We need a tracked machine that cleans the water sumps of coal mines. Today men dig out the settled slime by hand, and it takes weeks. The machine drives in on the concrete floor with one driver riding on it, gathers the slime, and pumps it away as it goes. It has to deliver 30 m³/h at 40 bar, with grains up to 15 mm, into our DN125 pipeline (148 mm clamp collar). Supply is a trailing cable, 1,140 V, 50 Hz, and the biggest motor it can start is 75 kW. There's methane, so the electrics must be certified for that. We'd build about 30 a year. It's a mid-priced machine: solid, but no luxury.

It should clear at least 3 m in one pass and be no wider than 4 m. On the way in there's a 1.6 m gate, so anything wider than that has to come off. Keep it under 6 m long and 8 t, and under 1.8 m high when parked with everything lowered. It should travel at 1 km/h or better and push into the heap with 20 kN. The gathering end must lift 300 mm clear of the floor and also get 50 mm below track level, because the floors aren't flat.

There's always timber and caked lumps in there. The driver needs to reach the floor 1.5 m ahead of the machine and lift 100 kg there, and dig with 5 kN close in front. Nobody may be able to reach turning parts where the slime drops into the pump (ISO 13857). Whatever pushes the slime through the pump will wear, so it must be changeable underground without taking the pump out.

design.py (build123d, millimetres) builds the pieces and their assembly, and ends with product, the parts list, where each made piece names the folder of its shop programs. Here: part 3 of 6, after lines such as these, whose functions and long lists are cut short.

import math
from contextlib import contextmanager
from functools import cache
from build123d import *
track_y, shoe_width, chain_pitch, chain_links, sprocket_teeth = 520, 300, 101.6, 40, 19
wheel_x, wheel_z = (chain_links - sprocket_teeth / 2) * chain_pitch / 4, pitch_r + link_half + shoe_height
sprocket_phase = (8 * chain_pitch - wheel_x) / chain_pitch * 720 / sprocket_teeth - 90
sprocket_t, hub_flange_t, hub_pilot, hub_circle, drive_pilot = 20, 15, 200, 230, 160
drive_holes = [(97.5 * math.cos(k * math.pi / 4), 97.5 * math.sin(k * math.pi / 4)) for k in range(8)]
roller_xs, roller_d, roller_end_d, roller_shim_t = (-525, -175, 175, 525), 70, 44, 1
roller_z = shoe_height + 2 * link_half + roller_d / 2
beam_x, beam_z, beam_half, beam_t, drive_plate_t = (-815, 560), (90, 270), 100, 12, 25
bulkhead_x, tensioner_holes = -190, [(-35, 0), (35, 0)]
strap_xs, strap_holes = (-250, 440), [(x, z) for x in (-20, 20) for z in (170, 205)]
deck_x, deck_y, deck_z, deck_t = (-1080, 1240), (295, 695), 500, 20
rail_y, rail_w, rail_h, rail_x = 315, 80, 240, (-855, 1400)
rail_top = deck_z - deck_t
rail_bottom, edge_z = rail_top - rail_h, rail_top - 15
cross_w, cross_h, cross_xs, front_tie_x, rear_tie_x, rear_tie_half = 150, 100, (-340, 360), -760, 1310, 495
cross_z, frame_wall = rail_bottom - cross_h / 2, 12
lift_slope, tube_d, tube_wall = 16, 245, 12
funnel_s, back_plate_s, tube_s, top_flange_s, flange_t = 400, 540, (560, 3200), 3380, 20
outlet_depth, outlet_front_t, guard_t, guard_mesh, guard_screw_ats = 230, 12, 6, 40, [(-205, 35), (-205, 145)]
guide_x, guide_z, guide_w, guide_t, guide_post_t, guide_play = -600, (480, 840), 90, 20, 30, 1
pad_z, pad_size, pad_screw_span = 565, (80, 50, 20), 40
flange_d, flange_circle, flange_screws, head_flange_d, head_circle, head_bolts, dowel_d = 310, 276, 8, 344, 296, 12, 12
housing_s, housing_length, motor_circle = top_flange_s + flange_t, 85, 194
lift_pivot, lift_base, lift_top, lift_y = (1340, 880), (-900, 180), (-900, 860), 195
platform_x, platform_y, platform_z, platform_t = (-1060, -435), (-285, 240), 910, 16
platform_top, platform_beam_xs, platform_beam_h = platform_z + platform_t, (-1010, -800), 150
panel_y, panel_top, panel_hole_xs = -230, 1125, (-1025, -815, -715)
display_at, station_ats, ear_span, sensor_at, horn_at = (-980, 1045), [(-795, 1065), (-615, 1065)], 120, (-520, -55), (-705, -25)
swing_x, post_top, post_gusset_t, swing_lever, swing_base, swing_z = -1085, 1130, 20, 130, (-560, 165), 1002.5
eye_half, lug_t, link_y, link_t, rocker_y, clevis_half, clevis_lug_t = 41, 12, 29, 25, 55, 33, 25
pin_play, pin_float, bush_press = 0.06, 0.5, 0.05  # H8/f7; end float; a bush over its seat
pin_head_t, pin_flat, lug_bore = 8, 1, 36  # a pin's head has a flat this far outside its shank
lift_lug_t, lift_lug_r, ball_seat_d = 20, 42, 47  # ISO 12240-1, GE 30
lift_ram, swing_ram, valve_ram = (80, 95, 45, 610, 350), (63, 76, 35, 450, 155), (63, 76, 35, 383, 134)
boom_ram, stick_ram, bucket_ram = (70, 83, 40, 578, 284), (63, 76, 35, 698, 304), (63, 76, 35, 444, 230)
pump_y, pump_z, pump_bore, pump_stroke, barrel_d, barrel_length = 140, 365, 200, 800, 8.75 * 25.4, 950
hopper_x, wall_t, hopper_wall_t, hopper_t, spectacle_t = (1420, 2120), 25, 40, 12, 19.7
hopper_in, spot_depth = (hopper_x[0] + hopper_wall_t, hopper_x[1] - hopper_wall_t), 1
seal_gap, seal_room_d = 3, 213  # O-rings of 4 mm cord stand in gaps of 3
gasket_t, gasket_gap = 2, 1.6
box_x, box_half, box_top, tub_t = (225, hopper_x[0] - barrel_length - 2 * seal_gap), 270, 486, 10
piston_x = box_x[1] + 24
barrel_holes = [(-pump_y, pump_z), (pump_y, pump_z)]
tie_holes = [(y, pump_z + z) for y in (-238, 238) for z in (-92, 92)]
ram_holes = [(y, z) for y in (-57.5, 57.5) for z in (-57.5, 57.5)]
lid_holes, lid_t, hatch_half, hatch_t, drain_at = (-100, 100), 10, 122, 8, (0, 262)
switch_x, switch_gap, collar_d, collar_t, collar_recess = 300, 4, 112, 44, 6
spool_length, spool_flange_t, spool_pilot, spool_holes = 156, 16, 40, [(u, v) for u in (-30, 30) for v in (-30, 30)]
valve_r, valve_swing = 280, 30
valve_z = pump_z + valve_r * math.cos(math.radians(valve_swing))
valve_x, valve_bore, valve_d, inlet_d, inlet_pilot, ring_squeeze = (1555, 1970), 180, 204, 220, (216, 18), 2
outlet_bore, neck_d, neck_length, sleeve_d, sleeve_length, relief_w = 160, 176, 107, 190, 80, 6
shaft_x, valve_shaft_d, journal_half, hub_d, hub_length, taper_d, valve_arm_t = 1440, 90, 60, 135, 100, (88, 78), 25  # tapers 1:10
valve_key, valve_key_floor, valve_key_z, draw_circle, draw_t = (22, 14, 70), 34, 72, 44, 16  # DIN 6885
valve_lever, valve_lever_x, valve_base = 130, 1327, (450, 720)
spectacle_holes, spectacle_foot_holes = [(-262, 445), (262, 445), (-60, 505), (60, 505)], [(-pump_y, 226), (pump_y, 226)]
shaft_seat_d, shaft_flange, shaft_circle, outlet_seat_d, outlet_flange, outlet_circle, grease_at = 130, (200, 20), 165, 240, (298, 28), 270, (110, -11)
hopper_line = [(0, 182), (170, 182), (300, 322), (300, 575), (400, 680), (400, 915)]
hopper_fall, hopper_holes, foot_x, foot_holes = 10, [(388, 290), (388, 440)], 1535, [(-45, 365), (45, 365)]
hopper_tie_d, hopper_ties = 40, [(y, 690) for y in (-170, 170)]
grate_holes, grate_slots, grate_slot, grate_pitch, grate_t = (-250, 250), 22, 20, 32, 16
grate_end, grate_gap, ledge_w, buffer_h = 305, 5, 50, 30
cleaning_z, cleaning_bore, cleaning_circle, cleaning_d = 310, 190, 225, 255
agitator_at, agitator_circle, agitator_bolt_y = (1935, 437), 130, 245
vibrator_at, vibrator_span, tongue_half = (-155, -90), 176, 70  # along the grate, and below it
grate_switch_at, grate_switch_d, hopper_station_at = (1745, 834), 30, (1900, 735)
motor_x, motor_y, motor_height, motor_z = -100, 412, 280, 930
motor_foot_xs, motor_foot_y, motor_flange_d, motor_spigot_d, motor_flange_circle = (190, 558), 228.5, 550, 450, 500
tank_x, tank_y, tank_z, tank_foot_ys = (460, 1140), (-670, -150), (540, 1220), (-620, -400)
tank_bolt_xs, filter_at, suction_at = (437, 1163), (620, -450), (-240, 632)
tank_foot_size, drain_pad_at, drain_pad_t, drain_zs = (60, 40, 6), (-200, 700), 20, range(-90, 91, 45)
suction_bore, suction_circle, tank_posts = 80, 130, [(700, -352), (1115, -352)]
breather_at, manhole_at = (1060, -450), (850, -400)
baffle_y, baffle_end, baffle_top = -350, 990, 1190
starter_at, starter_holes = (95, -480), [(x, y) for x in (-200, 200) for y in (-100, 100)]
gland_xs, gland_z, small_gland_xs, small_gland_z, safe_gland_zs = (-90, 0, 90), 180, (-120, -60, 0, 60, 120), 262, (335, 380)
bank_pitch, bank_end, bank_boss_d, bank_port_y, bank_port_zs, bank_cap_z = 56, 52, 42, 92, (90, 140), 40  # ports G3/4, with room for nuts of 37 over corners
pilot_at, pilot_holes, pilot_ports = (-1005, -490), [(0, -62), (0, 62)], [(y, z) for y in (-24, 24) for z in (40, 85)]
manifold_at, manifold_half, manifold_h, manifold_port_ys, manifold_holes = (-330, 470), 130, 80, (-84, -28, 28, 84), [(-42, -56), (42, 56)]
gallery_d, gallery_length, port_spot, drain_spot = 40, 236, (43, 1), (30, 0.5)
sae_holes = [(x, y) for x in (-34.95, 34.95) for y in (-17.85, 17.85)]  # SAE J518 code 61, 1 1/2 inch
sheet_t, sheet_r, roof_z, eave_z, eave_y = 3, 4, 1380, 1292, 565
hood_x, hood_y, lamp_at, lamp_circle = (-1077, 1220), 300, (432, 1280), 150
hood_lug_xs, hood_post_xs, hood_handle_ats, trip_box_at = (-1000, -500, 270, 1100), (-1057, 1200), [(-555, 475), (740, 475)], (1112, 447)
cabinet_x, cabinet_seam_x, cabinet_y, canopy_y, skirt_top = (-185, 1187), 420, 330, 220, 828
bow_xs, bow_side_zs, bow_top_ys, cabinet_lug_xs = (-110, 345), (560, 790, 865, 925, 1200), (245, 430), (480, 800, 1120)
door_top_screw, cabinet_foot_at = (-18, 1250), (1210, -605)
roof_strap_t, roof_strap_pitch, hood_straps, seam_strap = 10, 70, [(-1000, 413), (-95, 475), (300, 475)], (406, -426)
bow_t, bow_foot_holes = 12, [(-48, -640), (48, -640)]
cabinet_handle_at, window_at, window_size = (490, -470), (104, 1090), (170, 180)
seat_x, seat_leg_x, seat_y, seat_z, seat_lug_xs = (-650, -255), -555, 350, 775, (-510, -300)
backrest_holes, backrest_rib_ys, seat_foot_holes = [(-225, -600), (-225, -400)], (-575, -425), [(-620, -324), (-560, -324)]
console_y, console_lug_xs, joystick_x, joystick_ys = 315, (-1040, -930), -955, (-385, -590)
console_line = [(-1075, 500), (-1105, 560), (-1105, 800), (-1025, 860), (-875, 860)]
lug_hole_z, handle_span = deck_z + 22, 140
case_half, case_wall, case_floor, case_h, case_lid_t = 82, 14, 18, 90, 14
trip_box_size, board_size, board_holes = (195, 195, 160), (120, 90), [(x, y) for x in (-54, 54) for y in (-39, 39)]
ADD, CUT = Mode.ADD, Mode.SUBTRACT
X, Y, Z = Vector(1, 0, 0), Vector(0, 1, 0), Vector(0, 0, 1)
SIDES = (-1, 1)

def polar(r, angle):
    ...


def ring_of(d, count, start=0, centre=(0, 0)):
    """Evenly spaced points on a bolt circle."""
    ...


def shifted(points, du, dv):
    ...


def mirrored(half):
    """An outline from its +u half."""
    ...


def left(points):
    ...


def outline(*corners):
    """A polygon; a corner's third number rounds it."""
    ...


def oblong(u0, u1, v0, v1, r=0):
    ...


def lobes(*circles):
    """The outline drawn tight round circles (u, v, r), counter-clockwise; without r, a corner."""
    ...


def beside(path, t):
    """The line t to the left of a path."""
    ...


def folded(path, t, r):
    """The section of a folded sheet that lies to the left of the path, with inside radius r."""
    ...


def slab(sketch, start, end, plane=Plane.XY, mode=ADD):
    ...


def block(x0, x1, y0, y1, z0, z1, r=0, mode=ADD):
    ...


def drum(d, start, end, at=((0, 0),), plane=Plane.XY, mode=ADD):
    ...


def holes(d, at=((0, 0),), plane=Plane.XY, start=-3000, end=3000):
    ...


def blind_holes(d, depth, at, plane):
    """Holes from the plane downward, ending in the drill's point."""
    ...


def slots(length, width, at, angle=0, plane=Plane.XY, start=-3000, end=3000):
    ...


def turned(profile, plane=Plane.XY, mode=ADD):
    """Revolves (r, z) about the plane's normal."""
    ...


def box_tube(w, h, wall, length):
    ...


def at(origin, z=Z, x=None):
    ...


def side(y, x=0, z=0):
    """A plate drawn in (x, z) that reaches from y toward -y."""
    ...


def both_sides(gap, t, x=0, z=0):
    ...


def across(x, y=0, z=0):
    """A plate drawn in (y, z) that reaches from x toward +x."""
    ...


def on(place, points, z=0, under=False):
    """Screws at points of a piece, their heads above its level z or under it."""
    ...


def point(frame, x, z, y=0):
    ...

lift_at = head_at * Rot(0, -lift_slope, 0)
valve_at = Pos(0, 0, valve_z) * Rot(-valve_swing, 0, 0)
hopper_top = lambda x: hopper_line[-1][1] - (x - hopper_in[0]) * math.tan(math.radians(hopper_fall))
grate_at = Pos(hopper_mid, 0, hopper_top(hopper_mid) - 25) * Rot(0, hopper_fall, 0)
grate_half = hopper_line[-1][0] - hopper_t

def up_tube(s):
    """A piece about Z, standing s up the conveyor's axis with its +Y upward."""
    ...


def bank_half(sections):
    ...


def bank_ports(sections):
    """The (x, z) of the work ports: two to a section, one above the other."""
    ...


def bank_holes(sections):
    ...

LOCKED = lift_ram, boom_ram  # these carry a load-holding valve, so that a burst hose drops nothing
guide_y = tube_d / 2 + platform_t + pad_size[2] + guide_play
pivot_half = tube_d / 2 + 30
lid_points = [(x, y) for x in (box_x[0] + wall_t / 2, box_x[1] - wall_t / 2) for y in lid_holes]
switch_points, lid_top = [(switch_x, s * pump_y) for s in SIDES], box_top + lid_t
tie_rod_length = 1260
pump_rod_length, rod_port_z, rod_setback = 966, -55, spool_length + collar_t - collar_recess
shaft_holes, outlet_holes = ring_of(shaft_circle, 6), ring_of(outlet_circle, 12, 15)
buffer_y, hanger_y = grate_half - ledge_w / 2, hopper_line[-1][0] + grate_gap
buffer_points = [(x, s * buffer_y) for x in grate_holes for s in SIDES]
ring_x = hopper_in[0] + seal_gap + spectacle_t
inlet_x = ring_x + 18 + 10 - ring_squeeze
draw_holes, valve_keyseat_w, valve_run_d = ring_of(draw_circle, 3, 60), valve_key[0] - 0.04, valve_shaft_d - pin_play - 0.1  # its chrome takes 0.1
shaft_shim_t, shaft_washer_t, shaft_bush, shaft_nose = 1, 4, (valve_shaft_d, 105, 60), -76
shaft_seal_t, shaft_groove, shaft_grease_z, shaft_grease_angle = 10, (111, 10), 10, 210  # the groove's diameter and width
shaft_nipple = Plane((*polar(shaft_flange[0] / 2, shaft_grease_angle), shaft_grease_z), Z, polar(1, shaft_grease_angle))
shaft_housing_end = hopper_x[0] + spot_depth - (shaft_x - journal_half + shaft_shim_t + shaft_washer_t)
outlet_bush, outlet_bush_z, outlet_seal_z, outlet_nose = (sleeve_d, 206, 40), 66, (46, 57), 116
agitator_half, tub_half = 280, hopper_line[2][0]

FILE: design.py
@cache
def make_fan_motor():
    with BuildPart() as motor:
        turned([(10.05, 85), (80, 85), (80, 105), (64, 105), (64, 235), (69, 235), (69, 295, 18), (0, 295), (0, 200.1), (20.05, 200.1), (20.05, 120), (10.05, 120)])
        with BuildSketch() as fins, PolarLocations(64, 20):
            Rectangle(10, 3)
        slab(fins.sketch, 112, 228)
    return motor.part


@cache
def make_cooler_fan():
    with BuildSketch() as blades, PolarLocations(0, 6):
        add(outline((30, -16), (162, -45, 12), (162, 45, 12), (30, 16)))
    with BuildPart() as fan:
        turned([(0, 25), (45, 25), (45, 65), (10, 65), (10, 120.1), (20, 120.1), (20, 200), (0, 200)])
        slab(blades.sketch, 40, 48)
    return fan.part

@cache
def make_valve_bank(sections, cap_d=34):
    """A directional valve; its caps are pilot covers or, if thicker, flameproof solenoids."""
    half, ports = bank_half(sections), bank_ports(sections)
    with BuildPart() as bank:
        block(-half - 5, half + 5, -100, 100, 0, 14, 8)
        block(-half, half, -60, 60, 14, 130)
        for x, _ in ports[::2]:
            block(x + 1 - bank_pitch / 2, x - 1 + bank_pitch / 2, -70, 70, 14, 165)
            drum(cap_d, -115, 115, [(x, bank_cap_z)], Plane.XZ)
        drum(bank_boss_d, 70, bank_port_y, ports, Plane.XZ)
        drum(bank_boss_d, 130, 150, [(s * (half - bank_end / 2), 0) for s in SIDES])
        holes(11, bank_holes(sections))
    return bank.part


@cache
def make_pilot_unit():  # stands in the console; its ports look to the rear
    with BuildPart() as unit:
        block(-40, 40, -75, 75, 0, 14, 8)
        block(-35, 35, -48, 48, 0, 110, 4)
        turned([(0, 110), (26, 110), (26, 185, 10), (0, 185)], Plane((0, -18, 0)))  # the filter's bowl
        drum(22, 110, 150, [(0, 30)])  # the relief
        drum(24, 35, 50, pilot_ports, Plane.YZ)
        holes(11, pilot_holes)
    return unit.part


@cache
def make_return_manifold():  # four spot-faced inlets to ISO 9974-1, M33x2, and a flanged outlet
    top, end, ports = Plane((0, manifold_h / 2, 0), X, Y), Plane((0, 0, -manifold_half), X, -Z), [(0, y) for y in manifold_port_ys]
    with BuildPart() as manifold:
        block(-60, 60, -manifold_h / 2, manifold_h / 2, -manifold_half, manifold_half)
        blind_holes(gallery_d, gallery_length, [(0, 0)], end)
        blind_holes(12, 30, sae_holes, end)
        holes(33, ports, top, -manifold_h / 2, 0)
        holes(port_spot[0], ports, top, -port_spot[1], 0)
        holes(11, manifold_holes, top)
    return manifold.part


tank_t = 6


@cache
def make_tank_shell():
    front, rear = tank_x
    with BuildPart() as shell:
        slab(folded([(front, tank_z[1]), (front, tank_z[0]), (rear, tank_z[0]), (rear, tank_z[1])], tank_t, 6), -tank_y[1] + tank_t, -tank_y[0] - tank_t, Plane.XZ)
        holes(suction_bore + 4, [suction_at], Plane.YZ, end=front + 10)
        holes(26, shifted([(0, z) for z in drain_zs], *drain_pad_at), Plane.YZ, rear - 10)
    return shell.part


@cache
def make_tank_side():
    with BuildPart() as plate:
        slab(outline((tank_x[0], tank_z[1]), (tank_x[0], tank_z[0], 2 * tank_t), (tank_x[1], tank_z[0], 2 * tank_t), (tank_x[1], tank_z[1])), 0, tank_t)
    return plate.part


@cache
def make_tank_baffle():  # runs back from the front wall, between return and suction: the oil goes the tank's length twice
    front, floor = tank_x[0] + tank_t, tank_z[0] + tank_t
    with BuildPart() as baffle:
        slab(outline((front, floor + 10), (front + 10, floor), (baffle_end, floor), (baffle_end, baffle_top), (front, baffle_top)), 0, tank_t)
    return baffle.part


@cache
def make_tank_top():
    with BuildPart() as top:
        block(*tank_x, *tank_y, 0, 10, 4)
        for centre, bore, circle, count in ((filter_at, 132, 170, 4), (manhole_at, cleaning_bore, cleaning_circle, 6), (breather_at, 42, 74, 2)):
            holes(bore, [centre])
            holes(8, ring_of(circle, count, 0, centre))
    return top.part


@cache
def make_tank_foot():  # hoses pass under the tank
    w, h, t = tank_foot_size
    with BuildPart() as foot:
        slab(outline((0, 0), (w, 0), (w, t), (t, t), (t, h), (0, h)), tank_bolt_xs[0] - 17, tank_bolt_xs[1] + 17)
        holes(11, [(w / 2, x) for x in tank_bolt_xs], Plane.XZ)
    return foot.part


@cache
def make_drain_pad():  # five spot-faced ports to ISO 9974-1, M22x1.5, under the oil's level
    top, ports = Plane((0, drain_pad_t / 2, 0), X, Y), [(0, z) for z in drain_zs]
    with BuildPart() as pad:
        block(-25, 25, -drain_pad_t / 2, drain_pad_t / 2, drain_zs[0] - 25, drain_zs[-1] + 25)
        holes(22, ports, top)
        holes(drain_spot[0], ports, top, -drain_spot[1], 0)
    return pad.part


@cache
def make_suction_pad():
    with BuildPart() as pad:
        drum(suction_circle + 30, 0, 15)
        holes(suction_bore)
        holes(10, ring_of(suction_circle, 4, 45))
    return pad.part


@cache
def make_suction_valve():
    with BuildPart() as valve:
        turned([(36, 0), (78, 0), (78, 12), (50, 12), (50, 60), (40, 60), (40, 85), (36, 85)])
        block(-8, 8, 45, 95, 26, 46)
        holes(11, ring_of(suction_circle, 4, 45))
    return valve.part


@cache
def make_return_filter():
    with BuildPart() as housing:
        turned([(0, -330), (30, -330), (64, -300), (64, 0), (98, 0), (98, 12), (70, 12), (70, 70), (74, 70), (74, 84), (18, 92), (18, 104), (0, 104)])
        drum(48, -105, 0, [(0, 45)], Plane.XZ.rotated((0, 0, 45)))
        holes(9, ring_of(170, 4))
    return housing.part


@cache
def make_breather():
    with BuildPart() as breather:
        turned([(0, -220), (6, -220), (6, -80), (20, -80), (20, 0), (47, 0), (47, 6), (22, 6), (22, 30), (27, 30), (27, 70, 8), (0, 70)])
        holes(9, ring_of(74, 2))
    return breather.part


@cache
def make_cleaning_cover():  # one on the tank, one on the hopper
    with BuildPart() as cover:
        drum(cleaning_d, 0, 8)
        holes(9, ring_of(cleaning_circle, 6))
    return cover.part


@cache
def make_cover_gasket():
    with BuildPart() as gasket:
        drum(cleaning_d, 0, gasket_t)
        holes(cleaning_bore)
        holes(9, ring_of(cleaning_circle, 6))
    return gasket.part


@cache
def make_tank_post():  # carries the inner edge of the tank's cover
    height = roof_z - sheet_t - tank_z[1] - 10
    with BuildPart() as post:
        drum(25, 0, height)
        blind_holes(8, 18, [(0, 0)], Plane.XY.offset(height))
    return post.part


# Electrics and controls

@cache
def make_starter():
    door = shifted([window_at], -starter_at[0], -deck_z)[0]
    with BuildPart() as starter:
        for s in SIDES:
            block(-222, 222, s * 100 - 22, s * 100 + 22, 0, 12)
        block(-180, 180, -125, 150, 12, 790, 25)
        turned([(0, 120), (150, 120), (150, 145), (135, 145), (120, 172, 15), (0, 180)], Plane((door[0], 0, door[1]), X, -Y))
        drum(60, -185, -150, [(x, gland_z) for x in gland_xs], Plane.XZ)
        drum(24, -175, -150, [(x, small_gland_z) for x in small_gland_xs], Plane.XZ)
        block(-150, 150, 140, 168, safe_gland_zs[0] - 28, safe_gland_zs[1] + 28, 6)  # the intrinsically safe circuits have a terminal box of their own
        drum(22, -190, -168, [(x, z) for x in small_gland_xs for z in safe_gland_zs], Plane.XZ)
        block(-150, 150, -95, 120, 45, 760, 10, CUT)
        holes(140, [door], Plane.XZ, 90, 150)
        slab(oblong(door[0] - 45, door[0] + 45, door[1] - 9, door[1] + 9, 8), 170, 192, Plane.XZ)  # the isolator's handle, reached through the window
        holes(11, starter_holes)
    return starter.part


@cache
def make_earth_lug():
    with BuildPart() as lug:
        slab(lobes((0, 0, 10), (0, 24, 4)), 0, 2)
        drum(8, -40, -20, [(0, 4)], Plane.XZ)
        holes(10.5)
    return lug.part


@cache
def make_cable_coupler():
    with BuildPart() as coupler:
        block(-50, 50, -85, 85, 0, 12, 10)
        block(-30, 30, -40, 40, 0, 60)
        turned([(0, -85), (26, -85), (26, -55), (48, -45), (48, 45), (54, 45), (54, 75), (40, 75), (40, 55), (0, 55)], Plane((0, 0, 75), Y, X))
        holes(13.5, ring_of(140, 2, 90))
    return coupler.part


def eared_box(width, height, depth):
    """A cast control box with two fixing ears."""
    block(-width / 2, width / 2, -height / 2, height / 2, 0, depth, 8)
    slab(lobes((-ear_span / 2, 0, 11), (ear_span / 2, 0, 11)), 0, 6)
    holes(6.6, ring_of(ear_span, 2))


@cache
def make_display():
    with BuildPart() as display:
        eared_box(100, 150, 42)
        block(-32, 32, 32, 55, 40, 42, mode=CUT)
        drum(13, 42, 46, [(x, y) for x in (-22, 0, 22) for y in (-5, -40)])
    return display.part


@cache
def make_button_station():
    with BuildPart() as station:
        eared_box(88, 96, 56)
        drum(20, 56, 64, [(-20, -15)])
        turned([(0, 56), (8, 56), (8, 62), (16, 62), (16, 70, 4), (0, 70)], Plane((20, -15, 0)))
        drum(22, 48, 72, [(0, 28)], Plane.XZ)
    return station.part


@cache
def make_methane_sensor():
    with BuildPart() as sensor:
        block(-70, 70, -50, 50, 0, 85, 8)
        block(-85, 85, -60, 60, 85, 100, 8)
        holes(8, [(s * 45, 0) for s in SIDES], end=18)
    return sensor.part


@cache
def make_horn():
    with BuildPart() as horn:
        slab(lobes((0, -ear_span / 2, 11), (0, ear_span / 2, 11)), 0, 6)
        block(-45, 45, -42, 42, 0, 85, 14)
        turned([(0, 40), (18, 40), (20, 75), (30, 100), (26, 100), (12, 70), (0, 70)], Plane((0, 0, 48), Y, -X))
        drum(20, 40, 62, [(0, 25)], Plane.YZ)
        holes(6.6, ring_of(ear_span, 2, 90))
    return horn.part


@cache
def make_lamp():
    with BuildPart() as lamp:
        turned([(0, -6), (62, -4), (64, 0), (84, 0), (84, 18), (66, 22), (60, 110, 15), (0, 110)])
        holes(6, ring_of(lamp_circle, 3, 90), end=14)
    return lamp.part


@cache
def make_joystick():
    with BuildPart() as joystick:
        drum(70, -110, 0)
        block(-50, 50, -50, 50, 0, 16, 14)
        for k in range(6):
            half = 48 - 6 * k
            block(6 - half, half - 6, 6 - half, half - 6, 16 + 13 * k, 22 + 13 * k, 8)
            block(-half, half, -half, half, 22 + 13 * k, 29 + 13 * k, 12)
        turned([(0, 80), (11, 80), (12, 125), (19, 150), (17, 200), (22, 235, 10), (14, 255, 6), (0, 255)], Plane.XY.rotated((0, 10, 0)))
        holes(6, ring_of(104, 4, 45), end=12)
    return joystick.part


lever_valve_holes = [(s * 92, 0) for s in SIDES]


@cache
def make_lever_valve():
    with BuildPart() as valve:
        block(-105, 105, -20, 20, 0, 10, 6)
        block(-78, 78, -60, 40, 0, 70, 6)
        for x in (-57, -19, 19, 57):
            turned([(0, 30), (17, 30), (15, 55), (6, 85), (5, 140), (9, 145), (10, 178, 6), (0, 178)], Plane((x, 0, 32), X, (0, 1, 0.2)))
        holes(9, lever_valve_holes)
    return valve.part


@cache
def make_relay_board():
    with BuildPart() as board:
        block(-board_size[0] / 2, board_size[0] / 2, -board_size[1] / 2, board_size[1] / 2, 0, 1.6)
        holes(3.2, board_holes)
    return board.part


@cache
def make_board_spacer():
    with BuildPart() as spacer:
        slab(outline(*ring_of(6.3, 6)), 0, spacer_h)
        drum(3, -6, 0)
        holes(3, start=4)
    return spacer.part


trip_fixings, trip_glands = [(x, y) for x in (-35, 35) for y in (-25, 25)], [(s * 25, -57) for s in SIDES]
case_screws = [(i * (case_half - case_wall / 2), k * (case_half - case_wall / 2)) for i in (-1, 0, 1) for k in (-1, 0, 1) if i or k]
trip_base_t, spacer_h = 12, 12


@cache
def make_relay_case():  # its two cable glands reach down through the roof
    room = case_half - case_wall
    with BuildPart() as case:
        block(-case_half, case_half, -case_half, case_half, 0, case_h, 6)
        block(-room, room, -room, room, case_floor, case_h, 8, CUT)
        drum(30, -40, 0, trip_glands)
        holes(12, trip_glands)
        holes(8, trip_fixings, end=13)
        holes(3, board_holes, start=case_floor - 8)
        holes(6, case_screws, start=case_h - 14)
    return case.part


@cache
def make_relay_case_lid():
    room = case_half - case_wall - 0.05
    with BuildPart() as lid:
        block(-case_half, case_half, -case_half, case_half, 0, case_lid_t, 6)
        block(-room, room, -room, room, -12.5, 0, 8)  # the spigot of its flame path
        holes(6.6, case_screws)
    return lid.part


@cache
def make_trip_box_base():
    a, b = (size / 2 - sheet_t - 0.2 for size in trip_box_size[:2])
    with BuildPart() as base:
        block(-a, a, -b, b, 0, trip_base_t, 4)
        holes(9, trip_fixings)
        holes(34, trip_glands)
        for s in SIDES:
            blind_holes(5, 14, [(0, 0)], Plane((s * a, 0, trip_base_t / 2), Y, X * s))
    return base.part


@cache
def make_trip_box_cover():  # keeps falling stone off the flameproof case
    a, b, height = trip_box_size[0] / 2, trip_box_size[1] / 2 - sheet_t, trip_box_size[2]
    with BuildPart() as cover:
        slab(folded([(a, 0), (a, height), (-a, height), (-a, 0)], sheet_t, sheet_r), -b, b, Plane.XZ)
        holes(5.5, [(0, trip_base_t / 2)], Plane.YZ)
    return cover.part


@cache
def make_trip_box_end():
    with BuildPart() as end:
        slab(outline(*mirrored([(trip_box_size[0] / 2, 0), (trip_box_size[0] / 2, trip_box_size[2], sheet_r + sheet_t)])), 0, sheet_t)
    return end.part


# Covers

def roof_line(inner, bottom=deck_z):
    """The covers' outside on the right, from the deck's edge up and over to y = inner."""
    return [(deck_y[1], bottom), (deck_y[1], eave_z), (eave_y, roof_z), (inner, roof_z)]


def handle_holes(centre):
    return ring_of(handle_span, 2, 90, centre)


def end_wall(inner):
    a, b, c, d = roof_line(inner)
    return [a, (*b, sheet_r + sheet_t), (*c, sheet_r + sheet_t), d, (inner, deck_z)]


def strap_screws(centre, *steps):
    return [(centre[0], centre[1] + k * roof_strap_pitch) for k in steps]


hood_post_y = hood_y + 27
hood_roof_screws = [*strap_screws(hood_straps[0], 0, 1), *(hole for centre in hood_straps[1:] for hole in strap_screws(centre, *SIDES)), (hood_post_xs[1], hood_post_y)]


@cache
def make_roof_strap():  # stiffens a roof and carries its cable ties; one laps the cabinet's seam
    with BuildPart() as strap:
        block(-30, 30, -85, 85, -roof_strap_t, 0, 5)
        holes(8, strap_screws((0, 0), -1, 0, 1))
    return strap.part


@cache
def make_hood():
    vents = [*((x, z) for x in range(-160, 640, 50) for z in (990, 1090, 1190)), *((x, z) for x in range(830, 1200, 30) for z in (890, 990, 1090, 1190))]
    with BuildPart() as hood:
        slab(folded([*roof_line(hood_y), (hood_y, roof_z - 24)], sheet_t, sheet_r), *hood_x, Plane.YZ)
        slots(84, 20, vents, 90, Plane.XZ)
        holes(9, [(x, lug_hole_z) for x in hood_lug_xs], Plane.XZ)
        holes(9, [*(hole for centre in hood_handle_ats for hole in handle_holes(centre)), *shifted(trip_fixings, *trip_box_at)])
        holes(9, hood_roof_screws)
        holes(34, shifted(trip_glands, *trip_box_at))
    return hood.part


@cache
def make_hood_front():
    with BuildPart() as front:
        slab(outline(*end_wall(hood_y)), 0, sheet_t)
        holes(130, [lamp_at])
        holes(6.6, ring_of(lamp_circle, 3, 90, lamp_at))
    return front.part


@cache
def make_hood_post():
    with BuildPart() as post:
        box_tube(40, 40, 3, roof_z - sheet_t - deck_z - 12)
    return post.part


@cache
def make_post_plate():
    with BuildPart() as plate:
        block(-20, 20, 7, 88, 0, 6, 5)
        holes(9, [(0, 70)])
        holes(8, [(0, hood_post_y - hood_y)])
    return plate.part


@cache
def make_handle():
    half = handle_span / 2
    with BuildPart() as handle:
        with BuildLine() as path:
            FilletPolyline((0, -half, 0), (0, -half, 34), (0, half, 34), (0, half, 0), radius=14)
        with BuildSketch(), Locations((0, -half)):
            Circle(7)
        sweep(path=path.line)
        for s in SIDES:
            block(-14, 14, *sorted((s * (half - 12), s * (half + 16))), 0, 8, 5)
        holes(8, ring_of(handle_span, 2, 90), end=14)
    return handle.part


@cache
def make_bow_foot():
    with BuildPart() as foot:
        block(-65, 65, sheet_t - deck_y[1], -612, 0, bow_t, 5)
        holes(12, bow_foot_holes)
    return foot.part


@cache
def make_cabinet_bow():
    with BuildPart() as bow:
        slab(folded(left(beside(roof_line(canopy_y + 12, deck_z + bow_t), sheet_t)), -bow_t, 20), -30, 30, Plane.YZ)
        holes(8, [door_top_screw, *((0, z) for z in bow_side_zs)], Plane.XZ)
        holes(8, [(0, -y) for y in bow_top_ys])
    return bow.part


@cache
def make_cabinet_skirt():
    with BuildPart() as skirt:
        block(cabinet_x[0], cabinet_seam_x - 1, deck_z, skirt_top, 0, sheet_t)
        holes(9, [(x, z) for x in bow_xs for z in bow_side_zs if z < skirt_top])
    return skirt.part


door_roof_screws = [*((x, -y) for x in bow_xs for y in bow_top_ys), *strap_screws(seam_strap, *SIDES)]


@cache
def make_cabinet_door():
    (x, z), (w, h) = window_at, window_size
    with BuildPart() as door:
        slab(folded(left([*roof_line(canopy_y, skirt_top + 2), (canopy_y, roof_z - 24)]), -sheet_t, sheet_r), cabinet_x[0], cabinet_seam_x - 1, Plane.YZ)
        slab(oblong(x - w / 2, x + w / 2, z - h / 2, z + h / 2, 6), eave_y, deck_y[1], Plane.XZ, CUT)
        holes(9, [(x, z) for x in bow_xs for z in bow_side_zs if z > skirt_top], Plane.XZ)
        holes(9, shifted([door_top_screw], bow_xs[1], 0), Plane.XZ)
        holes(9, door_roof_screws)
    return door.part


@cache
def make_tank_cover():
    with BuildPart() as cover:
        slab(folded(left([*roof_line(cabinet_y), (cabinet_y, roof_z - 24)]), -sheet_t, sheet_r), cabinet_seam_x + 1, cabinet_x[1], Plane.YZ)
        holes(9, [(x, lug_hole_z) for x in cabinet_lug_xs], Plane.XZ)
        holes(9, [*handle_holes(cabinet_handle_at), *tank_posts])
    return cover.part


@cache
def make_cabinet_rear():
    with BuildPart() as rear:
        slab(outline(*left(end_wall(cabinet_y))), 0, sheet_t)
    return rear.part


backrest_x = seat_x[1]


@cache
def make_backrest_rib():
    with BuildPart() as rib:
        slab(outline((12, 4), (52, 4), (52, seat_z - deck_z), (14, 760), (4, 760), (4, 12)), 0, 6)
    return rib.part


@cache
def make_backrest():
    with BuildPart() as backrest:
        slab(folded([(backrest_x + 55, deck_z), (backrest_x, deck_z), (backrest_x, 1285), (backrest_x + 64, 1320)], -4, 5), 317, 670, Plane.XZ)
        holes(9, backrest_holes, end=deck_z + 10)
    return backrest.part


@cache
def make_seat():
    with BuildPart() as seat:
        slab(folded([(-deck_y[1], deck_z), (-deck_y[1], seat_z), (-seat_y, seat_z), (-seat_y, deck_z + sheet_t), (45 - seat_y, deck_z + sheet_t)], -sheet_t, sheet_r), *seat_x, Plane.YZ)
        slab(outline((seat_x[0], deck_z), (seat_leg_x, deck_z), (seat_leg_x, seat_z - 65), (seat_x[0], seat_z - 20)), 0, deck_y[1], Plane.XZ, CUT)
        slab(outline((-535, deck_z - 1), (seat_x[1], deck_z - 1), (seat_x[1], 710), (-535, 710, 30)), 0, seat_y + 10, Plane.XZ, CUT)  # lifts off over the hoses
        holes(9, [(x, lug_hole_z) for x in seat_lug_xs], Plane.XZ, eave_y)
        holes(9, seat_foot_holes, end=deck_z + 10)
    return seat.part


console_back_x = console_line[-1][0]


@cache
def make_console_shell():
    centres = [(joystick_x, y) for y in joystick_ys]
    with BuildPart() as shell:
        slab(folded(console_line, -sheet_t, sheet_r), console_y + sheet_t, deck_y[1] - sheet_t, Plane.XZ)
        holes(72, centres, start=800)
        holes(6.6, [hole for centre in centres for hole in ring_of(104, 4, 45, centre)], start=800)
    return shell.part


@cache
def make_console_side():
    first, *bends, last = console_line
    with BuildPart() as plate:
        slab(outline((first[0], deck_z), *[(*bend, sheet_r + sheet_t) for bend in bends], last, (last[0], 760), (-915, 660, 120), (-895, deck_z)), 0, sheet_t)
        holes(9, [(x, lug_hole_z) for x in console_lug_xs])
    return plate.part


@cache
def make_console_back():
    half = (deck_y[1] - console_y) / 2 - sheet_t
    with BuildPart() as back:
        block(-half, half, -25, console_line[-1][1] - sheet_t - 790, 0, 8)
        holes(8, lever_valve_holes)
    return back.part


@cache
def make_name_plate():
    with BuildPart() as plate:
        block(-65, 65, -35, 35, 0, 1.5, 4)
    return plate.part


# How the machine goes together: each fit() places copies of a piece on a body, in the order of assembly

copies, order, seams, joints, loops = {}, [], [], [], []
OUT, IN = "from outside", "from the middle"


def fit(body, piece, places, way=None, travel=120, same_step=False, further=None, **joined):
    """way: where each copy comes from, along its own Z if left out; further: more moves outward; joined: the pieces that it is welded, pressed or glued to."""
    places = places if isinstance(places, list) else [places]
    for k, place in enumerate(places):
        copies.setdefault(piece, []).append((body[k] if isinstance(body, list) else body, place))
        name = f"{piece}-{len(copies[piece])}"
        seams.extend((name, other, kind) for kind, others in joined.items() for other in others.split(", "))
        if same_step:
            order[k - len(places)]["put"].append(name)
            continue
        outward = Y * math.copysign(1, place.position.Y)
        source = place.z_axis.direction if way is None else {OUT: outward, IN: -outward}[way] if isinstance(way, str) else way
        order.append({"put": [name]} | ({"path": [tuple(move) for move in (source * travel, *further)]} if further else {"from": tuple(source), "travel": travel}))


def placed(piece):
    return [place for _, place in copies[piece]]


@contextmanager
def built_aside(name, way, travel):
    first = len(order)
    yield
    order[first:] = [{"group": name, "steps": order[first:]}, {"put": ["@" + name], "from": tuple(way), "travel": travel}]


def hinge(name, parent, body, centre, axis=Y, **more):
    joints.append({"name": name, "type": "hinge", "on": parent, "moves": body, "at": tuple(centre), "axis": tuple(axis), **more})


def pin_seat(piece, centre, toward, way=-Y):
    """A pin, its sizes and its place: its head lies the way given from the centre, with the flat toward its stop."""
    shape = globals()["make_" + piece.lower().replace(" ", "_")]().bounding_box()
    d, grip = round(shape.size.X) - 12, shape.max.Z
    return piece, d, grip, at(centre + way * ((grip - pin_float) / 2), -way, way.cross(toward))


def pin_stop(body, fork, seat, piece="Pin stop"):
    """Welds a stop to the fork, so that the pin turns in its bushes and not in the fork."""
    _, d, _, place = seat
    fit(body, piece, place * across(0, d / 2 + pin_flat + 5.5, -pin_head_t / 2), -place.z_axis.direction, 20, weld=fork)


def pin(body, seat, room=5, further=None):
    """A pin put into its seat, with its end washer and bolt."""
    piece, d, grip, place = seat
    fit(body, piece, place, -place.z_axis.direction, grip + room, further=further)
    fit(body, {30: "Small end washer", 40: "End washer", 60: "Large end washer"}[d], place * Pos(0, 0, grip), travel=10)
    fit(body, "Pin bolt", place * Pos(0, 0, grip + 6), travel=22)


def clevis_pins(name, base, end, way):
    pin(name + " barrel", pin_seat("Clevis pin", base, end - base, way))
    pin(name + " rod", pin_seat("Clevis pin", end, base - end, way))


def bushes(body, piece, length, seat, place, span):
    """A bush pressed into each end of a boss."""
    fit(body, piece, [place * Pos(0, 0, span - length), place * Pos(0, 0, length) * Rot(180, 0, 0)], travel=length + 25, press=seat)


def ram(name, piece, parent, child, base, end, axis, way, travel=150, rod_turn=0):
    """A cylinder between two pins: its barrel hinges on the parent, its rod slides and closes a loop at the child."""
    along = (end - base).normalized()
    fit(name + " barrel", piece + " barrel", at(base, along, axis.cross(along)), way, travel)
    fit(name + " rod", piece + " rod", at(end, along, axis.cross(along)) * Rot(0, 0, rod_turn), same_step=True)
    closed, stroke = RAMS[piece][3:]
    out = (end - base).length - closed
    hinge(name + " foot", parent, name + " barrel", base, axis, range=[-45, 45])  # it only follows its link, and swings less than this
    joints.append({"name": name, "type": "slide", "on": name + " barrel", "moves": name + " rod", "at": tuple(base), "axis": tuple(along), "range": [-out, stroke - out]})
    loops.append({"between": [name + " rod", child], "at": tuple(end), "axis": tuple(axis)})


def ram_name(sizes):
    return f"hydraulic cylinder {sizes[0]}/{sizes[2]} x {sizes[4]}, 20 MPa, cushioned, with {'clevises' if sizes in (lift_ram, swing_ram, valve_ram) else 'bushed eyes'}" + " and a load-holding valve on its barrel" * (sizes in LOCKED)


RAMS = {"Lift ram": lift_ram, "Swing ram": swing_ram, "Valve ram": valve_ram, "Boom ram": boom_ram, "Stick ram": stick_ram, "Bucket ram": bucket_ram}
HANDS = ("left", "right")
GROUND = Location()


def flipped(height, t, x=0):
    """A flat piece drawn for the right side: turned over on the left, and as drawn on the right."""
    return [Pos(x, 0, height + t) * Rot(180, 0, 0), Pos(x, 0, height)]


def turned_round(x, t):
    """An upright piece drawn in (y, z) for the right side, on both sides."""
    return [at((x + t, 0, 0), -X, -Y), across(x)]


def axle_ends(y):
    """Where the rollers' axles meet the inner faces of the track beam at y, looking inward."""
    return [facing(x, y + way * (beam_half - beam_t), roller_z, -way) for x in roller_xs for way in SIDES]


def weld_frame():
    beam_inner = track_y - beam_half
    fit("frame", "Cross member", [at((x, -beam_inner, cross_z), Y, -X) for x in cross_xs], Z)
    fit("frame", "Rail", [across(rail_x[0], s * rail_y, rail_top - rail_h / 2) for s in SIDES], Z, weld="Cross member")
    fit("frame", "Rail cap", [across(rail_x[0] - 5, s * rail_y, rail_top - rail_h / 2) for s in SIDES], -X, weld="Rail")
    fit("frame", "Rail flange", turned_round(rail_x[1], hopper_x[0] - rail_x[1]), X, weld="Rail")
    fit("frame", "Front tie", side(rail_y + rail_w / 2, front_tie_x, cross_z), -Z, weld="Rail")
    fit("frame", "Rear tie", side(rear_tie_half, rear_tie_x, cross_z), -Z, weld="Rail")
    fit("frame", "Tie cap", both_sides(rear_tie_half, 5, rear_tie_x, cross_z), OUT, weld="Rear tie")
    fit("frame", "Belly plate", Pos(0, 0, rail_bottom - cross_h - 12), -Z, weld="Front tie, Cross member")
    fit("frame", "Rear step", [Pos(rear_tie_x, s * (rail_y + rail_w / 2 + 102), rail_bottom) for s in SIDES], Z, weld="Rear tie")
    fit("frame", "Lift foot lug", both_sides(lift_y - lift_lug_t / 2, lift_lug_t, *lift_base), -X, weld="Front tie")
    for s, hand in zip(SIDES, HANDS):
        y, face = s * track_y, s * (track_y + beam_half)
        with built_aside(hand + " beam", Y * s, 200):
            fit("frame", "Track beam", Pos(0, y, 0), Z)
            fit("frame", "Beam bulkhead", across(bulkhead_x, y, wheel_z), -Z, 200, weld="Track beam")
            fit("frame", "Roller saddle", axle_ends(y), -Z, 60, weld="Track beam")  # set on a mandrel that is pinned through the bolt holes; a 6 mm MAG fillet round the outside
            fit("frame", "Idler guide", [across(beam_x[0] + 5, y + dy, wheel_z + dz) for dy in (beam_t + 10 - beam_half, beam_half - beam_t - 10) for dz in (-28.3, 28.3)], -X, 200, weld="Track beam")
            fit("frame", "Drive plate", both_sides(beam_inner - drive_plate_t, drive_plate_t, wheel_x, wheel_z)[s > 0], IN, weld="Track beam")
            fit("frame", "Lifting eye", [at((x - 7.5 * s, face, 185), X * s, Y * s) for x in cross_xs], OUT, weld="Track beam")
            fit("frame", "Track guard", both_sides(abs(face), 10, 0, beam_z[0] + 22)[s > 0], OUT, weld="Track beam")
        seams.extend((f"{piece}-{1 + (s > 0)}", "Cross member", "weld") for piece in ("Track beam", "Drive plate"))
        fit("frame", "Drive stay", at((wheel_x - 165, 0, 275), Y * s), Z, 260, weld="Rail, Drive plate")
    fit("frame", "Left deck", Pos(0, 0, rail_top), Z, weld="Rail")
    fit("frame", "Right deck", Pos(0, 0, rail_top), Z, weld="Rail")
    fit("frame", "Rear deck", flipped(rail_top, deck_t), Z, weld="Rail, Left deck, Right deck")
    fit("frame", "Deck edge", [across(deck_x[0], s * (deck_y[1] - 6), edge_z) for s in SIDES], OUT, weld="Left deck, Right deck")
    fit("frame", "Deck nose", [at((deck_x[0] + 6, s * deck_y[0], edge_z), Y * s) for s in SIDES], -X, weld="Left deck, Right deck")
    fit("frame", "Cover lug", [place * Pos(0, deck_z - lug_hole_z, -sheet_t - 8) for place in cover_screws], Z, weld="Left deck, Right deck")
    fit("frame", "Motor bearer", [side(motor_y + motor_foot_y + 39, motor_x + x, deck_z + 60) for x in motor_foot_xs], Z, weld="Right deck")
    fit("frame", "Motor pad", [side(motor_y, motor_x + x, motor_z - motor_height - 15) for x in motor_foot_xs], Z, weld="Motor bearer")
    fit("frame", "Valve ram stand", across(valve_lever_x, *valve_base), Z, weld="Rear deck")
    fit("frame", "Stand gusset", across(valve_lever_x + 2.5), Y, 300, weld="Rear deck, Rail")
    fit("frame", "Guide post", turned_round(guide_x - guide_post_t / 2, guide_post_t), Z, 300, weld="Rail, Left deck, Right deck")
    fit("frame", "Guide bar", [Pos(guide_x, s * (guide_y + guide_t / 2), 0) for s in SIDES], Z, 400, weld="Guide post")
    fit("frame", "Lug bush", placed("Valve ram stand"), travel=30, press="Valve ram stand")
    fit("frame", "Spherical bearing", [lug * Pos(0, 0, lift_lug_t / 2) for lug in placed("Lift foot lug")], OUT, 30, press="Lift foot lug")


def facing(x, y, z, s):
    """A place on an upright face that looks toward s * y, with its own Y upward."""
    return at((x, y, z), Y * s, X * -s)


console_screws = [facing(x, y, lug_hole_z, s) for y, s in ((-deck_y[1], -1), (-console_y, 1)) for x in console_lug_xs]
seat_screws, tank_cover_screws = ([facing(x, -deck_y[1], lug_hole_z, -1) for x in xs] for xs in (seat_lug_xs, cabinet_lug_xs))
hood_screws = [facing(x, deck_y[1], lug_hole_z, 1) for x in hood_lug_xs]
cover_screws = console_screws + seat_screws + tank_cover_screws + hood_screws


def fit_tracks():
    for s, hand in zip(SIDES, HANDS):
        y, wheel, idler = s * track_y, hand + " sprocket", hand + " idler"
        fit("frame", "Idler yoke", Pos(-wheel_x, y, wheel_z), -X, 700)
        fit(idler, "Idler", side(y, -wheel_x, wheel_z), same_step=True)
        fit("frame", "Tensioner bolt", on(across(bulkhead_x, y, wheel_z), tensioner_holes, 15), travel=40)
        hinge(idler, "frame", idler, (-wheel_x, y, wheel_z))
        rollers = [f"{hand} roller {k + 1}" for k in range(len(roller_xs))]
        fit("frame", "Roller axle", [side(y, x, roller_z) for x in roller_xs], -Z)
        fit(rollers, "Track roller", [side(y, x, roller_z) for x in roller_xs], same_step=True)
        fit("frame", "Roller shim", axle_ends(y), -Z, 60)  # thinner or thicker ones suit the folded beam
        fit("frame", "Roller bolt", [facing(x, y + way * beam_half, roller_z, way) for x in roller_xs for way in SIDES], travel=32)  # tightened, with threadlocker, while the axle is pressed up into its saddles
        for roller, x in zip(rollers, roller_xs):
            hinge(roller, "frame", roller, (x, y, roller_z))
        seat = facing(wheel_x, s * (track_y - beam_half), wheel_z, s)
        hub = at(seat.position, Y * s, (polar(1, sprocket_phase)[0], 0, polar(1, sprocket_phase)[1]))
        fit("frame", "Track drive case", seat)
        fit(wheel, "Track drive hub", hub, same_step=True)
        fit("frame", "Drive bolt", on(seat, drive_holes, -drive_plate_t, True), travel=200)
        fit(wheel, "Sprocket", hub * Pos(0, 0, beam_half - sprocket_t / 2), travel=150)
        fit(wheel, "Sprocket bolt", on(hub, ring_of(hub_circle, 12), beam_half + sprocket_t / 2), travel=50)
        hinge(hand + " track", "frame", wheel, (wheel_x, y, wheel_z), -Y)
        fit("frame", "Track chain", side(y, 0, wheel_z))
        order[-1] = {"put": order[-1]["put"], "in_place": "wound"}
        straps = [Pos(x, 0, 0) * Rot(0, 0, 180 * (s < 0)) for x in strap_xs]
        fit("frame", "Deck strap", straps, Y * s)
        fit("frame", "Strap bolt", [strap * facing(x, y, z, 1) for strap in straps for y, points in ((track_y + beam_half + 10, strap_holes), (deck_y[1] + 10, [(-20, edge_z), (20, edge_z)])) for x, z in points], travel=22)

def fit_slurry_pump():
    front, rear, pistons = box_x[0], box_x[1], [hand + " piston" for hand in HANDS]
    with built_aside("pump cylinders", X, 2300):
        fit("frame", "Water box front", across(front), -X)
        fit("frame", "Tie sleeve", [across(0, *hole) for hole in tie_holes], weld="Water box front")
        fit("frame", "Water box rear", across(rear - wall_t), X, weld="Tie sleeve")
        fit("frame", "Water box tub", GROUND, -Z, 260, weld="Water box front, Water box rear")
        fit("frame", "Barrel spigot", across(rear, 0, pump_z), X, weld="Water box rear")
        fit("frame", "Water box rib", Pos(front, 0, box_top - 30) * Rot(0, 0, 90), -X, weld="Water box front")
        fit("frame", "Drain plug", at((front, *drain_at), -X), travel=25)
        rods = [across(piston_x + pump_stroke * k, *hole) for k, hole in enumerate(barrel_holes)]
        rams = [across(front, *hole) for hole in barrel_holes]
        fit("frame", "Pump ram barrel", rams, -X, 1100)
        fit(pistons, "Pump ram rod", [rod * Pos(0, 0, -rod_setback) for rod in rods], same_step=True)
        fit("frame", "Pump ram bolt", [bolt for place in rams for bolt in on(place, ram_holes, -25, True)], travel=55)
        for piston, rod in zip(pistons, rods):
            collar = rod * Pos(0, 0, -spool_length - collar_t)
            fit(piston, "Trip collar", collar, travel=260)
            fit(piston, "Piston bolt", collar * Pos(0, 0, 18), travel=240)
            fit(piston, "Piston link", rod * Pos(0, 0, -spool_length / 2), travel=200)
            fit(piston, "Slurry piston", rod)
            for hole in spool_holes:
                fit(piston, "Link bolt", [*on(rod, [hole], spool_flange_t - spool_length), *on(rod, [hole], -spool_flange_t, True)], travel=72, further=[Y * (hole[0] / 2), Z * 250])
    for k, (piston, rod) in enumerate(zip(pistons, rods)):  # a hose joins the rams' rod sides, so one comes home as the other goes out; two slides
        joints.append({"name": piston, "type": "slide", "on": "frame", "moves": piston, "at": tuple(rod.position), "axis": tuple(X), "range": [-pump_stroke * k, pump_stroke * (1 - k)]})
    fit("frame", "Water box lid", Pos(0, 0, box_top), Z, 2, further=[X * 400])
    fit("frame", "Water box hatch", Pos(0, 0, lid_top))
    fit("frame", "Hatch bolt", on(GROUND, lid_points, lid_top + hatch_t), travel=35)
    fit("frame", "Stroke switch", on(GROUND, switch_points, lid_top), travel=90)
    fit("frame", "Barrel ring", [across(rear, *hole) for hole in barrel_holes], travel=1000)
    fit("frame", "Barrel O-ring", [across(rear + seal_gap / 2, *hole) for hole in barrel_holes], travel=1000)
    fit("frame", "Slurry barrel", [across(rear + seal_gap, *hole) for hole in barrel_holes], travel=1000)
    with built_aside("hopper", X, 400):
        build_hopper()
    fit("frame", "Hopper bolt", on(across(hopper_x[0]), mirrored(hopper_holes), hopper_wall_t), travel=65)
    fit("frame", "Foot bolt", on(Pos(foot_x, 0, deck_z), [(x, s * y) for x, y in foot_holes for s in SIDES], 12), travel=32)
    tips = [at((hopper_in[0] - 7 - tie_rod_length, *hole), -X) for hole in tie_holes]
    fit("frame", "Tie rod", tips, travel=tie_rod_length)
    fit("frame", "Tie rod nut", [at((front, *hole), -X) for hole in tie_holes], travel=40)
    end = (valve_at * Pos(valve_lever_x + clevis_lug_t / 2, 0, valve_lever)).position
    base = Vector(end.X, *valve_base)
    ram("valve ram", "Valve ram", "frame", "S-tube", base, end, -X, Vector(0, *polar(1, 15)), 500)
    order[-1]["turn"] = {"at": tuple(end), "axis": tuple(X), "angle": 15}
    clevis_pins("valve ram", base, end, -X)


def fit_cleaning_cover(place):
    fit("frame", "Cover gasket", place)
    fit("frame", "Cleaning cover", place * Pos(0, 0, gasket_gap))
    fit("frame", "Lid bolt", on(place, ring_of(cleaning_circle, 6), gasket_gap + 8), travel=25)


def build_hopper():
    front, rear = hopper_x
    fit("frame", "Hopper front", across(front), -X)
    fit("frame", "Hopper left side", GROUND, X, weld="Hopper front")
    fit("frame", "Hopper right side", GROUND, Y, weld="Hopper front, Hopper left side")
    fit("frame", "Hopper rear", across(hopper_in[1]), X, weld="Hopper left side, Hopper right side")
    sides = "Hopper left side, Hopper right side"
    fit("frame", "Barrel spigot", across(front - 12, 0, pump_z), -X, weld="Hopper front")
    fit("frame", "Pivot lug", both_sides(pivot_half + 1, 20, *lift_pivot), -X, weld="Hopper front")
    pin_stop("frame", "Pivot lug", pin_seat("Pivot pin", point(GROUND, *lift_pivot), X), "Pivot pin stop")
    fit("frame", "Hopper rim", side(0, rear - 7, hopper_top(hopper_in[1]) + 17), Z, weld="Hopper rear")
    fit("frame", "Hopper eye", both_sides(375, 15, rear, 700), X, weld="Hopper rear")
    fit("frame", "Hopper shelf", Pos(hopper_in[0] + 126, hopper_line[-1][0], 860), Y, weld="Hopper right side")
    for s, foot, gusset, wall in zip(SIDES, flipped(deck_z, 12, foot_x), turned_round(foot_x - 6, 12), sides.split(", ")):
        fit("frame", "Hopper foot", foot, Y * s, weld=wall)
        fit("frame", "Hopper gusset", gusset, Y * s, weld=wall + ", Hopper foot")
    fit("frame", "Grate ledge", [grate_at * across(0, s * buffer_y, -buffer_h - 6) for s in SIDES], Z, weld=sides)
    fit("frame", "Barrel ring", [across(front - seal_gap, *hole) for hole in barrel_holes], -X)
    fit("frame", "Barrel O-ring", [across(front - seal_gap / 2, *hole) for hole in barrel_holes], -X)
    fit("frame", "Spectacle shim", across(hopper_in[0]), Z, 750)
    fit("frame", "Barrel O-ring", [across(hopper_in[0] + seal_gap / 2, *hole) for hole in barrel_holes], X, 30)
    fit("frame", "Spectacle plate", across(hopper_in[0] + seal_gap), X, 10, further=[Z * 750])
    fit("frame", "Spectacle bolt", on(across(front), spectacle_holes, 0, True), travel=75)
    fit("frame", "Spectacle foot bolt", on(across(front), spectacle_foot_holes, 0, True), travel=75)
    fit_cleaning_cover(across(rear, 0, cleaning_z))
    stubs = [at((agitator_at[0], s * tub_half, agitator_at[1]), Y * s, Z) for s in SIDES]
    with built_aside("agitator", Z, 600):
        core = at((agitator_at[0], 0, agitator_at[1]), Y, Z)
        fit("agitator", "Agitator core", core)
        for way in SIDES:
            fit("agitator", "Agitator paddle", [at(core.position + (0, s * 222, -6), Z, Y * -way) for s in SIDES], X * way, weld="Agitator core")
    for stub, piece in zip(stubs, ("Agitator motor", "Agitator bearing")):
        fit("frame", piece, stub, travel=100)
        fit("agitator", piece + " shaft", stub, same_step=True)
        fit("frame", "Agitator bolt", on(stub, ring_of(agitator_circle, 4, 45), -hopper_t, True), travel=130, further=[Z * 600])
    cross_bolts = [(agitator_at[0], s * agitator_bolt_y) for s in SIDES]
    fit("agitator", "Agitator cross bolt", on(GROUND, cross_bolts, agitator_at[1] + 30), travel=95)
    fit("agitator", "Lock nut", on(GROUND, cross_bolts, agitator_at[1] - 30, True), travel=32, further=[X * -170, Z * 600])
    hinge("agitator", "frame", "agitator", core.position)
    fit_s_valve()
    fit("frame", "Hopper tie", [across(0, *centre) for centre in hopper_ties], Z, 300)
    fit("frame", "Hopper tie bolt", [*on(across(front), hopper_ties, 0, True), *on(across(rear), hopper_ties)], travel=75)
    fit("frame", "Grate buffer", on(grate_at, buffer_points, -buffer_h), travel=20)
    hanger = grate_at * side(-hanger_y, *vibrator_at)
    with built_aside("grate", Z, 260):
        fit("frame", "Grate", grate_at, Z)
        fit("frame", "Vibrator hanger", hanger, weld="Grate")
        fit("frame", "Grate flag", grate_at * side(grate_gap + 12 - grate_half, (grate_at.inverse() * Pos(grate_switch_at[0], 0, grate_switch_at[1])).position.X), -Z, weld="Grate")
        fit("frame", "Grate vibrator", hanger * Pos(0, 0, 12))
        fit("frame", "Vibrator bolt", on(hanger, ring_of(vibrator_span, 2), 24), travel=30)
    fit("frame", "Grate bolt", on(grate_at, buffer_points, grate_t), travel=30)
    switch, station = side(-hopper_line[-1][0], *grate_switch_at) * Rot(0, 0, -hopper_fall), facing(hopper_station_at[0], hopper_line[-1][0], hopper_station_at[1], 1)
    fit("frame", "Grate switch", switch)
    fit("frame", "Button station", station)  # a stop for whoever clears the grate
    fit("frame", "Box screw", [*on(switch, ring_of(56, 2), 6), *on(station, ring_of(ear_span, 2), 6)], travel=15)


def fit_s_valve():
    inlet, neck = lambda x: valve_at * across(x, 0, -valve_r), valve_at * across(valve_x[1])
    bend, (outer, inner) = valve_at * Pos(valve_x[0], 0, 0) * Rot(90, 0, 0), (valve_at * at((shaft_x, 0, 0), X * s, Z) for s in SIDES)
    with built_aside("S-tube", Z, 750):
        fit("S-tube", "S-tube", bend, Z)
        fit("S-tube", "S-tube web", bend, -X, weld="S-tube")
        fit("S-tube", "S-tube inlet", inlet(inlet_x), -X, weld="S-tube")
        fit("S-tube", "S-tube outlet", neck, X, weld="S-tube")
        fit("S-tube", "S-tube arm", valve_at * across(valve_x[0] - valve_arm_t), -X, weld="S-tube inlet, S-tube web")
        fit("S-tube", "Valve hub", inner * Pos(0, 0, journal_half), -X, weld="S-tube arm, S-tube web")
        fit("S-tube", "Outlet sleeve", neck * Pos(0, 0, neck_length - sleeve_length), press="S-tube outlet")
        fit("S-tube", "Thrust ring", inlet(ring_x + 18), -X)
        fit("S-tube", "Cutting ring", inlet(ring_x), -X)
    outlet = at((hopper_x[1] - spot_depth, 0, valve_z), -X, Z)
    with built_aside("outlet bearing", X, 160):
        fit("frame", "Outlet housing", outlet)
        fit("frame", "Outlet seal", outlet * Pos(0, 0, outlet_seal_z[1]) * Rot(180, 0, 0), -X, press="Outlet housing")
        fit("frame", "Outlet bush", outlet * Pos(0, 0, outlet_bush_z), press="Outlet housing")
        fit("frame", "Outlet wiper", outlet * Pos(0, 0, outlet_bush_z + outlet_bush[2]), press="Outlet housing")
        fit("frame", "Outlet wall O-ring", outlet * Pos(0, 0, 24.75), press="Outlet housing")
        fit("frame", "Grease plug", on(outlet, [(grease_at[0], 0)], 0.5 - outlet_flange[1], True), travel=15)
        fit("frame", "Grease nipple", outlet * across(outlet_flange[0] / 2, 0, grease_at[1]), travel=12)
    reducer = across(outlet.position.X + outlet_flange[1], 0, valve_z)
    fit("frame", "Reducer O-ring", reducer * Pos(0, 0, -seal_gap / 2))
    fit("frame", "Outlet reducer", reducer)
    fit("frame", "Outlet bolt", on(reducer, outlet_holes, 18), travel=75)

    def fit_key(end):
        fit("S-tube", "Valve key", end * Pos(valve_key_floor, 0, valve_key_z), end.x_axis.direction, 20, press="Valve shaft")

    def draw_up(end):
        fit("S-tube", "Draw plate", end * Pos(0, 0, journal_half + hub_length), travel=20)
        fit("S-tube", "Draw bolt", on(end, draw_holes, journal_half + hub_length + draw_t), travel=70)

    with built_aside("valve shaft", -X, 330):
        fit("S-tube", "Valve shaft", inner)
        fit_key(inner)
    draw_up(inner)
    housing = at((hopper_x[0] + spot_depth, 0, valve_z), -X)
    with built_aside("shaft bearing", -X, 230):
        fit("frame", "Shaft housing", housing)
        fit("frame", "Shaft bush", housing * Pos(0, 0, shaft_grease_z - shaft_groove[1] / 2 - shaft_bush[2]), press="Shaft housing")
        fit("frame", "Valve shaft seal", housing * Pos(0, 0, shaft_nose + 10 + shaft_seal_t) * Rot(180, 0, 0), press="Shaft housing")
        fit("frame", "Valve shaft seal", housing * Pos(0, 0, shaft_housing_end - 4) * Rot(180, 0, 0), -X, press="Shaft housing")
        fit("frame", "Shaft wiper", housing * Pos(0, 0, shaft_nose + 9) * Rot(180, 0, 0), press="Shaft housing")
        fit("frame", "Shaft wall O-ring", housing * Pos(0, 0, -24.75), X, press="Shaft housing")
        fit("frame", "Grease nipple", housing * Location(shaft_nipple), travel=12)
    fit("frame", "Shaft housing bolt", on(housing, shaft_holes, shaft_flange[1]), travel=50)
    fit("S-tube", "Shaft washer", outer * Pos(0, 0, journal_half - shaft_shim_t - shaft_washer_t))
    fit("S-tube", "Shaft shim", outer * Pos(0, 0, journal_half - shaft_shim_t))  # thicker ones take up the cutting ring's wear
    fit_key(outer)
    lever = valve_at * across(valve_lever_x)
    with built_aside("valve lever", -X, 120):
        fit("S-tube", "Valve hub", outer * Pos(0, 0, journal_half))
        fit("S-tube", "Valve lever", lever, -X, weld="Valve hub")
        fit("S-tube", "Lug bush", lever * Pos(0, valve_lever), travel=30, press="Valve lever")
    draw_up(outer)
    hinge("S-tube", "frame", "S-tube", (hopper_x[0], 0, valve_z), X, range=[0, 2 * valve_swing])


def fit_conveyor():
    uphill, pivot = lift_at.x_axis.direction, point(GROUND, *lift_pivot)
    for s, hand in zip(SIDES, HANDS):
        base, end = point(GROUND, *lift_base, s * lift_y), point(GROUND, *lift_top, s * lift_y)
        ram(hand + " lift ram", "Lift ram", "frame", "conveyor", base, end, Y * s, Z, 450, 180)
        pin(hand + " lift ram barrel", pin_seat("Clevis pin", base, Z, Y * s))
    with built_aside("conveyor", Z, 1200):
        fit("conveyor", "Lift tube", up_tube(tube_s[0]))
        fit("conveyor", "Foot flange", up_tube(tube_s[0]), -uphill, weld="Lift tube")
        fit("conveyor", "Outlet hood", up_tube(tube_s[1]), weld="Lift tube")
        fit("conveyor", "Top flange", up_tube(top_flange_s), weld="Outlet hood")
        fit("conveyor", "Outlet front", up_tube(tube_s[1]), -lift_at.z_axis.direction, weld="Outlet hood, Lift tube")
        fit("conveyor", "Pivot hanger", both_sides(tube_d / 2, 20, *lift_pivot), OUT, weld="Lift tube")
        fit("conveyor", "Pivot boss", side(pivot_half, *lift_pivot), travel=320, weld="Pivot hanger")
        fit("conveyor", "Platform leg", both_sides(tube_d / 2, platform_t), OUT, weld="Lift tube")
        fit("conveyor", "Platform tie", across(platform_beam_xs[1]), Z, 200, weld="Platform leg")
        fit("conveyor", "Platform spine", side(platform_t / 2), -X, weld="Platform tie")
        fit("conveyor", "Platform beam", across(platform_beam_xs[0] - platform_t), -X, weld="Platform leg, Platform spine")
        fit("conveyor", "Platform", Pos(0, 0, platform_z), weld="Platform leg, Platform tie, Platform spine, Platform beam")
        fit("conveyor", "Lift head lug", both_sides(lift_y - lift_lug_t / 2, lift_lug_t, *lift_top), OUT, weld="Platform")
        fit("conveyor", "Lift gusset", turned_round(lift_top[0] + 36, 25), -Z, weld="Platform, Platform leg, Lift head lug")
        post = Pos(swing_x, 0, platform_top)
        fit("conveyor", "Swing post", post, weld="Platform")
        fit("conveyor", "Post gusset", side(post_gusset_t / 2, swing_x + 45, platform_top), Z, weld="Platform, Swing post")
        fit("conveyor", "Post wall", across(platform_x[0]), Z, weld="Platform, Swing post")
        fit("conveyor", "Control panel", side(panel_y + 10), -Y, weld="Platform, Post wall")
        fit("conveyor", "Swing ram stand", across(swing_base[0] + 55, swing_base[1], platform_top), Z, weld="Platform")
        fit("conveyor", "Stand rib", [side(swing_base[1] + s * 32 + 7.5, swing_base[0] + 75, platform_top) for s in SIDES], X, weld="Swing ram stand, Platform")
        fit("conveyor", "Swing ram lug", Pos(*swing_base, swing_z - clevis_lug_t / 2), -X, weld="Swing ram stand")
        fit("conveyor", "Sensor bracket", across(*sensor_at, platform_top), Z, weld="Platform")
        fit("conveyor", "Head dowel", on(up_tube(tube_s[0]), ring_of(head_circle, 2), flange_t - 36), -uphill, 30, press="Foot flange")
        fit("conveyor", "Lug bush", placed("Swing ram lug"), travel=30, press="Swing ram lug")
        fit("conveyor", "Spherical bearing", [lug * Pos(0, 0, lift_lug_t / 2) for lug in placed("Lift head lug")], OUT, 30, press="Lift head lug")
        pads = [facing(guide_x, s * (tube_d / 2 + platform_t), pad_z, s) for s in SIDES]
        fit("conveyor", "Guide pad", pads, travel=30)
        fit("conveyor", "Pad screw", [screw for pad in pads for screw in on(pad, ring_of(pad_screw_span, 2), pad_size[2] / 2 - 2)], travel=35)
        bushes("conveyor", "Pivot bush", 60, "Pivot boss", side(pivot_half, *lift_pivot), 2 * pivot_half)
        bushes("conveyor", "Arm bush", 40, "Swing post", post, post_top - platform_top)
        with built_aside("screw", uphill, 3400):
            build_screw(uphill)
        fit("conveyor", "Flange screw", on(up_tube(top_flange_s), ring_of(flange_circle, flange_screws), 0, True), travel=50)
        fit("conveyor", "Outlet guard", up_tube(tube_s[1]), -lift_at.z_axis.direction, 80)
        fit("conveyor", "Guard screw", [up_tube(tube_s[1]) * at((s * (tube_d / 2 + guard_t), n, z), X * s) for s in SIDES for n, z in guard_screw_ats], travel=20)
        motor = up_tube(housing_s + housing_length)
        fit("conveyor", "Screw motor", motor, travel=150)
        fit("screw", "Screw motor shaft", motor, same_step=True)
        fit("conveyor", "Screw motor bolt", on(motor, ring_of(motor_circle, 5, 54), 18), travel=170)
        sensor = across(sensor_at[0] + 8, sensor_at[1], platform_top + 110)
        fit("conveyor", "Methane sensor", sensor)
        fit("conveyor", "Lid bolt", on(sensor, [(s * 45, 0) for s in SIDES], -8, True), travel=25)
        fit("conveyor", "Panel grommet", [side(panel_y + 10, x, platform_top + 26) for x in panel_hole_xs], travel=20, press="Control panel")
        fit("conveyor", "Display", side(panel_y, *display_at))
        fit("conveyor", "Button station", [side(panel_y, *centre) for centre in station_ats])
        fit("conveyor", "Box screw", [screw for centre in (display_at, *station_ats) for screw in on(side(panel_y, *centre), ring_of(ear_span, 2), 6)], travel=60)
        horn = Pos(*horn_at, platform_top)
        fit("conveyor", "Horn", horn)
        fit("conveyor", "Box screw", on(horn, ring_of(ear_span, 2, 90), 6), travel=15)
    pin("frame", pin_seat("Pivot pin", pivot, X))
    hinge("head lift", "frame", "conveyor", pivot, range=[-1.75, 7.05])
    hinge("lift screw", "conveyor", "screw", lift_at.position, -uphill)  # turning this way, its right-handed flights push uphill
    for s, hand in zip(SIDES, HANDS):
        pin(hand + " lift ram rod", pin_seat("Clevis pin", point(GROUND, *lift_top, s * lift_y), -Z, Y * -s), 48, [Z * -155, X * -400])
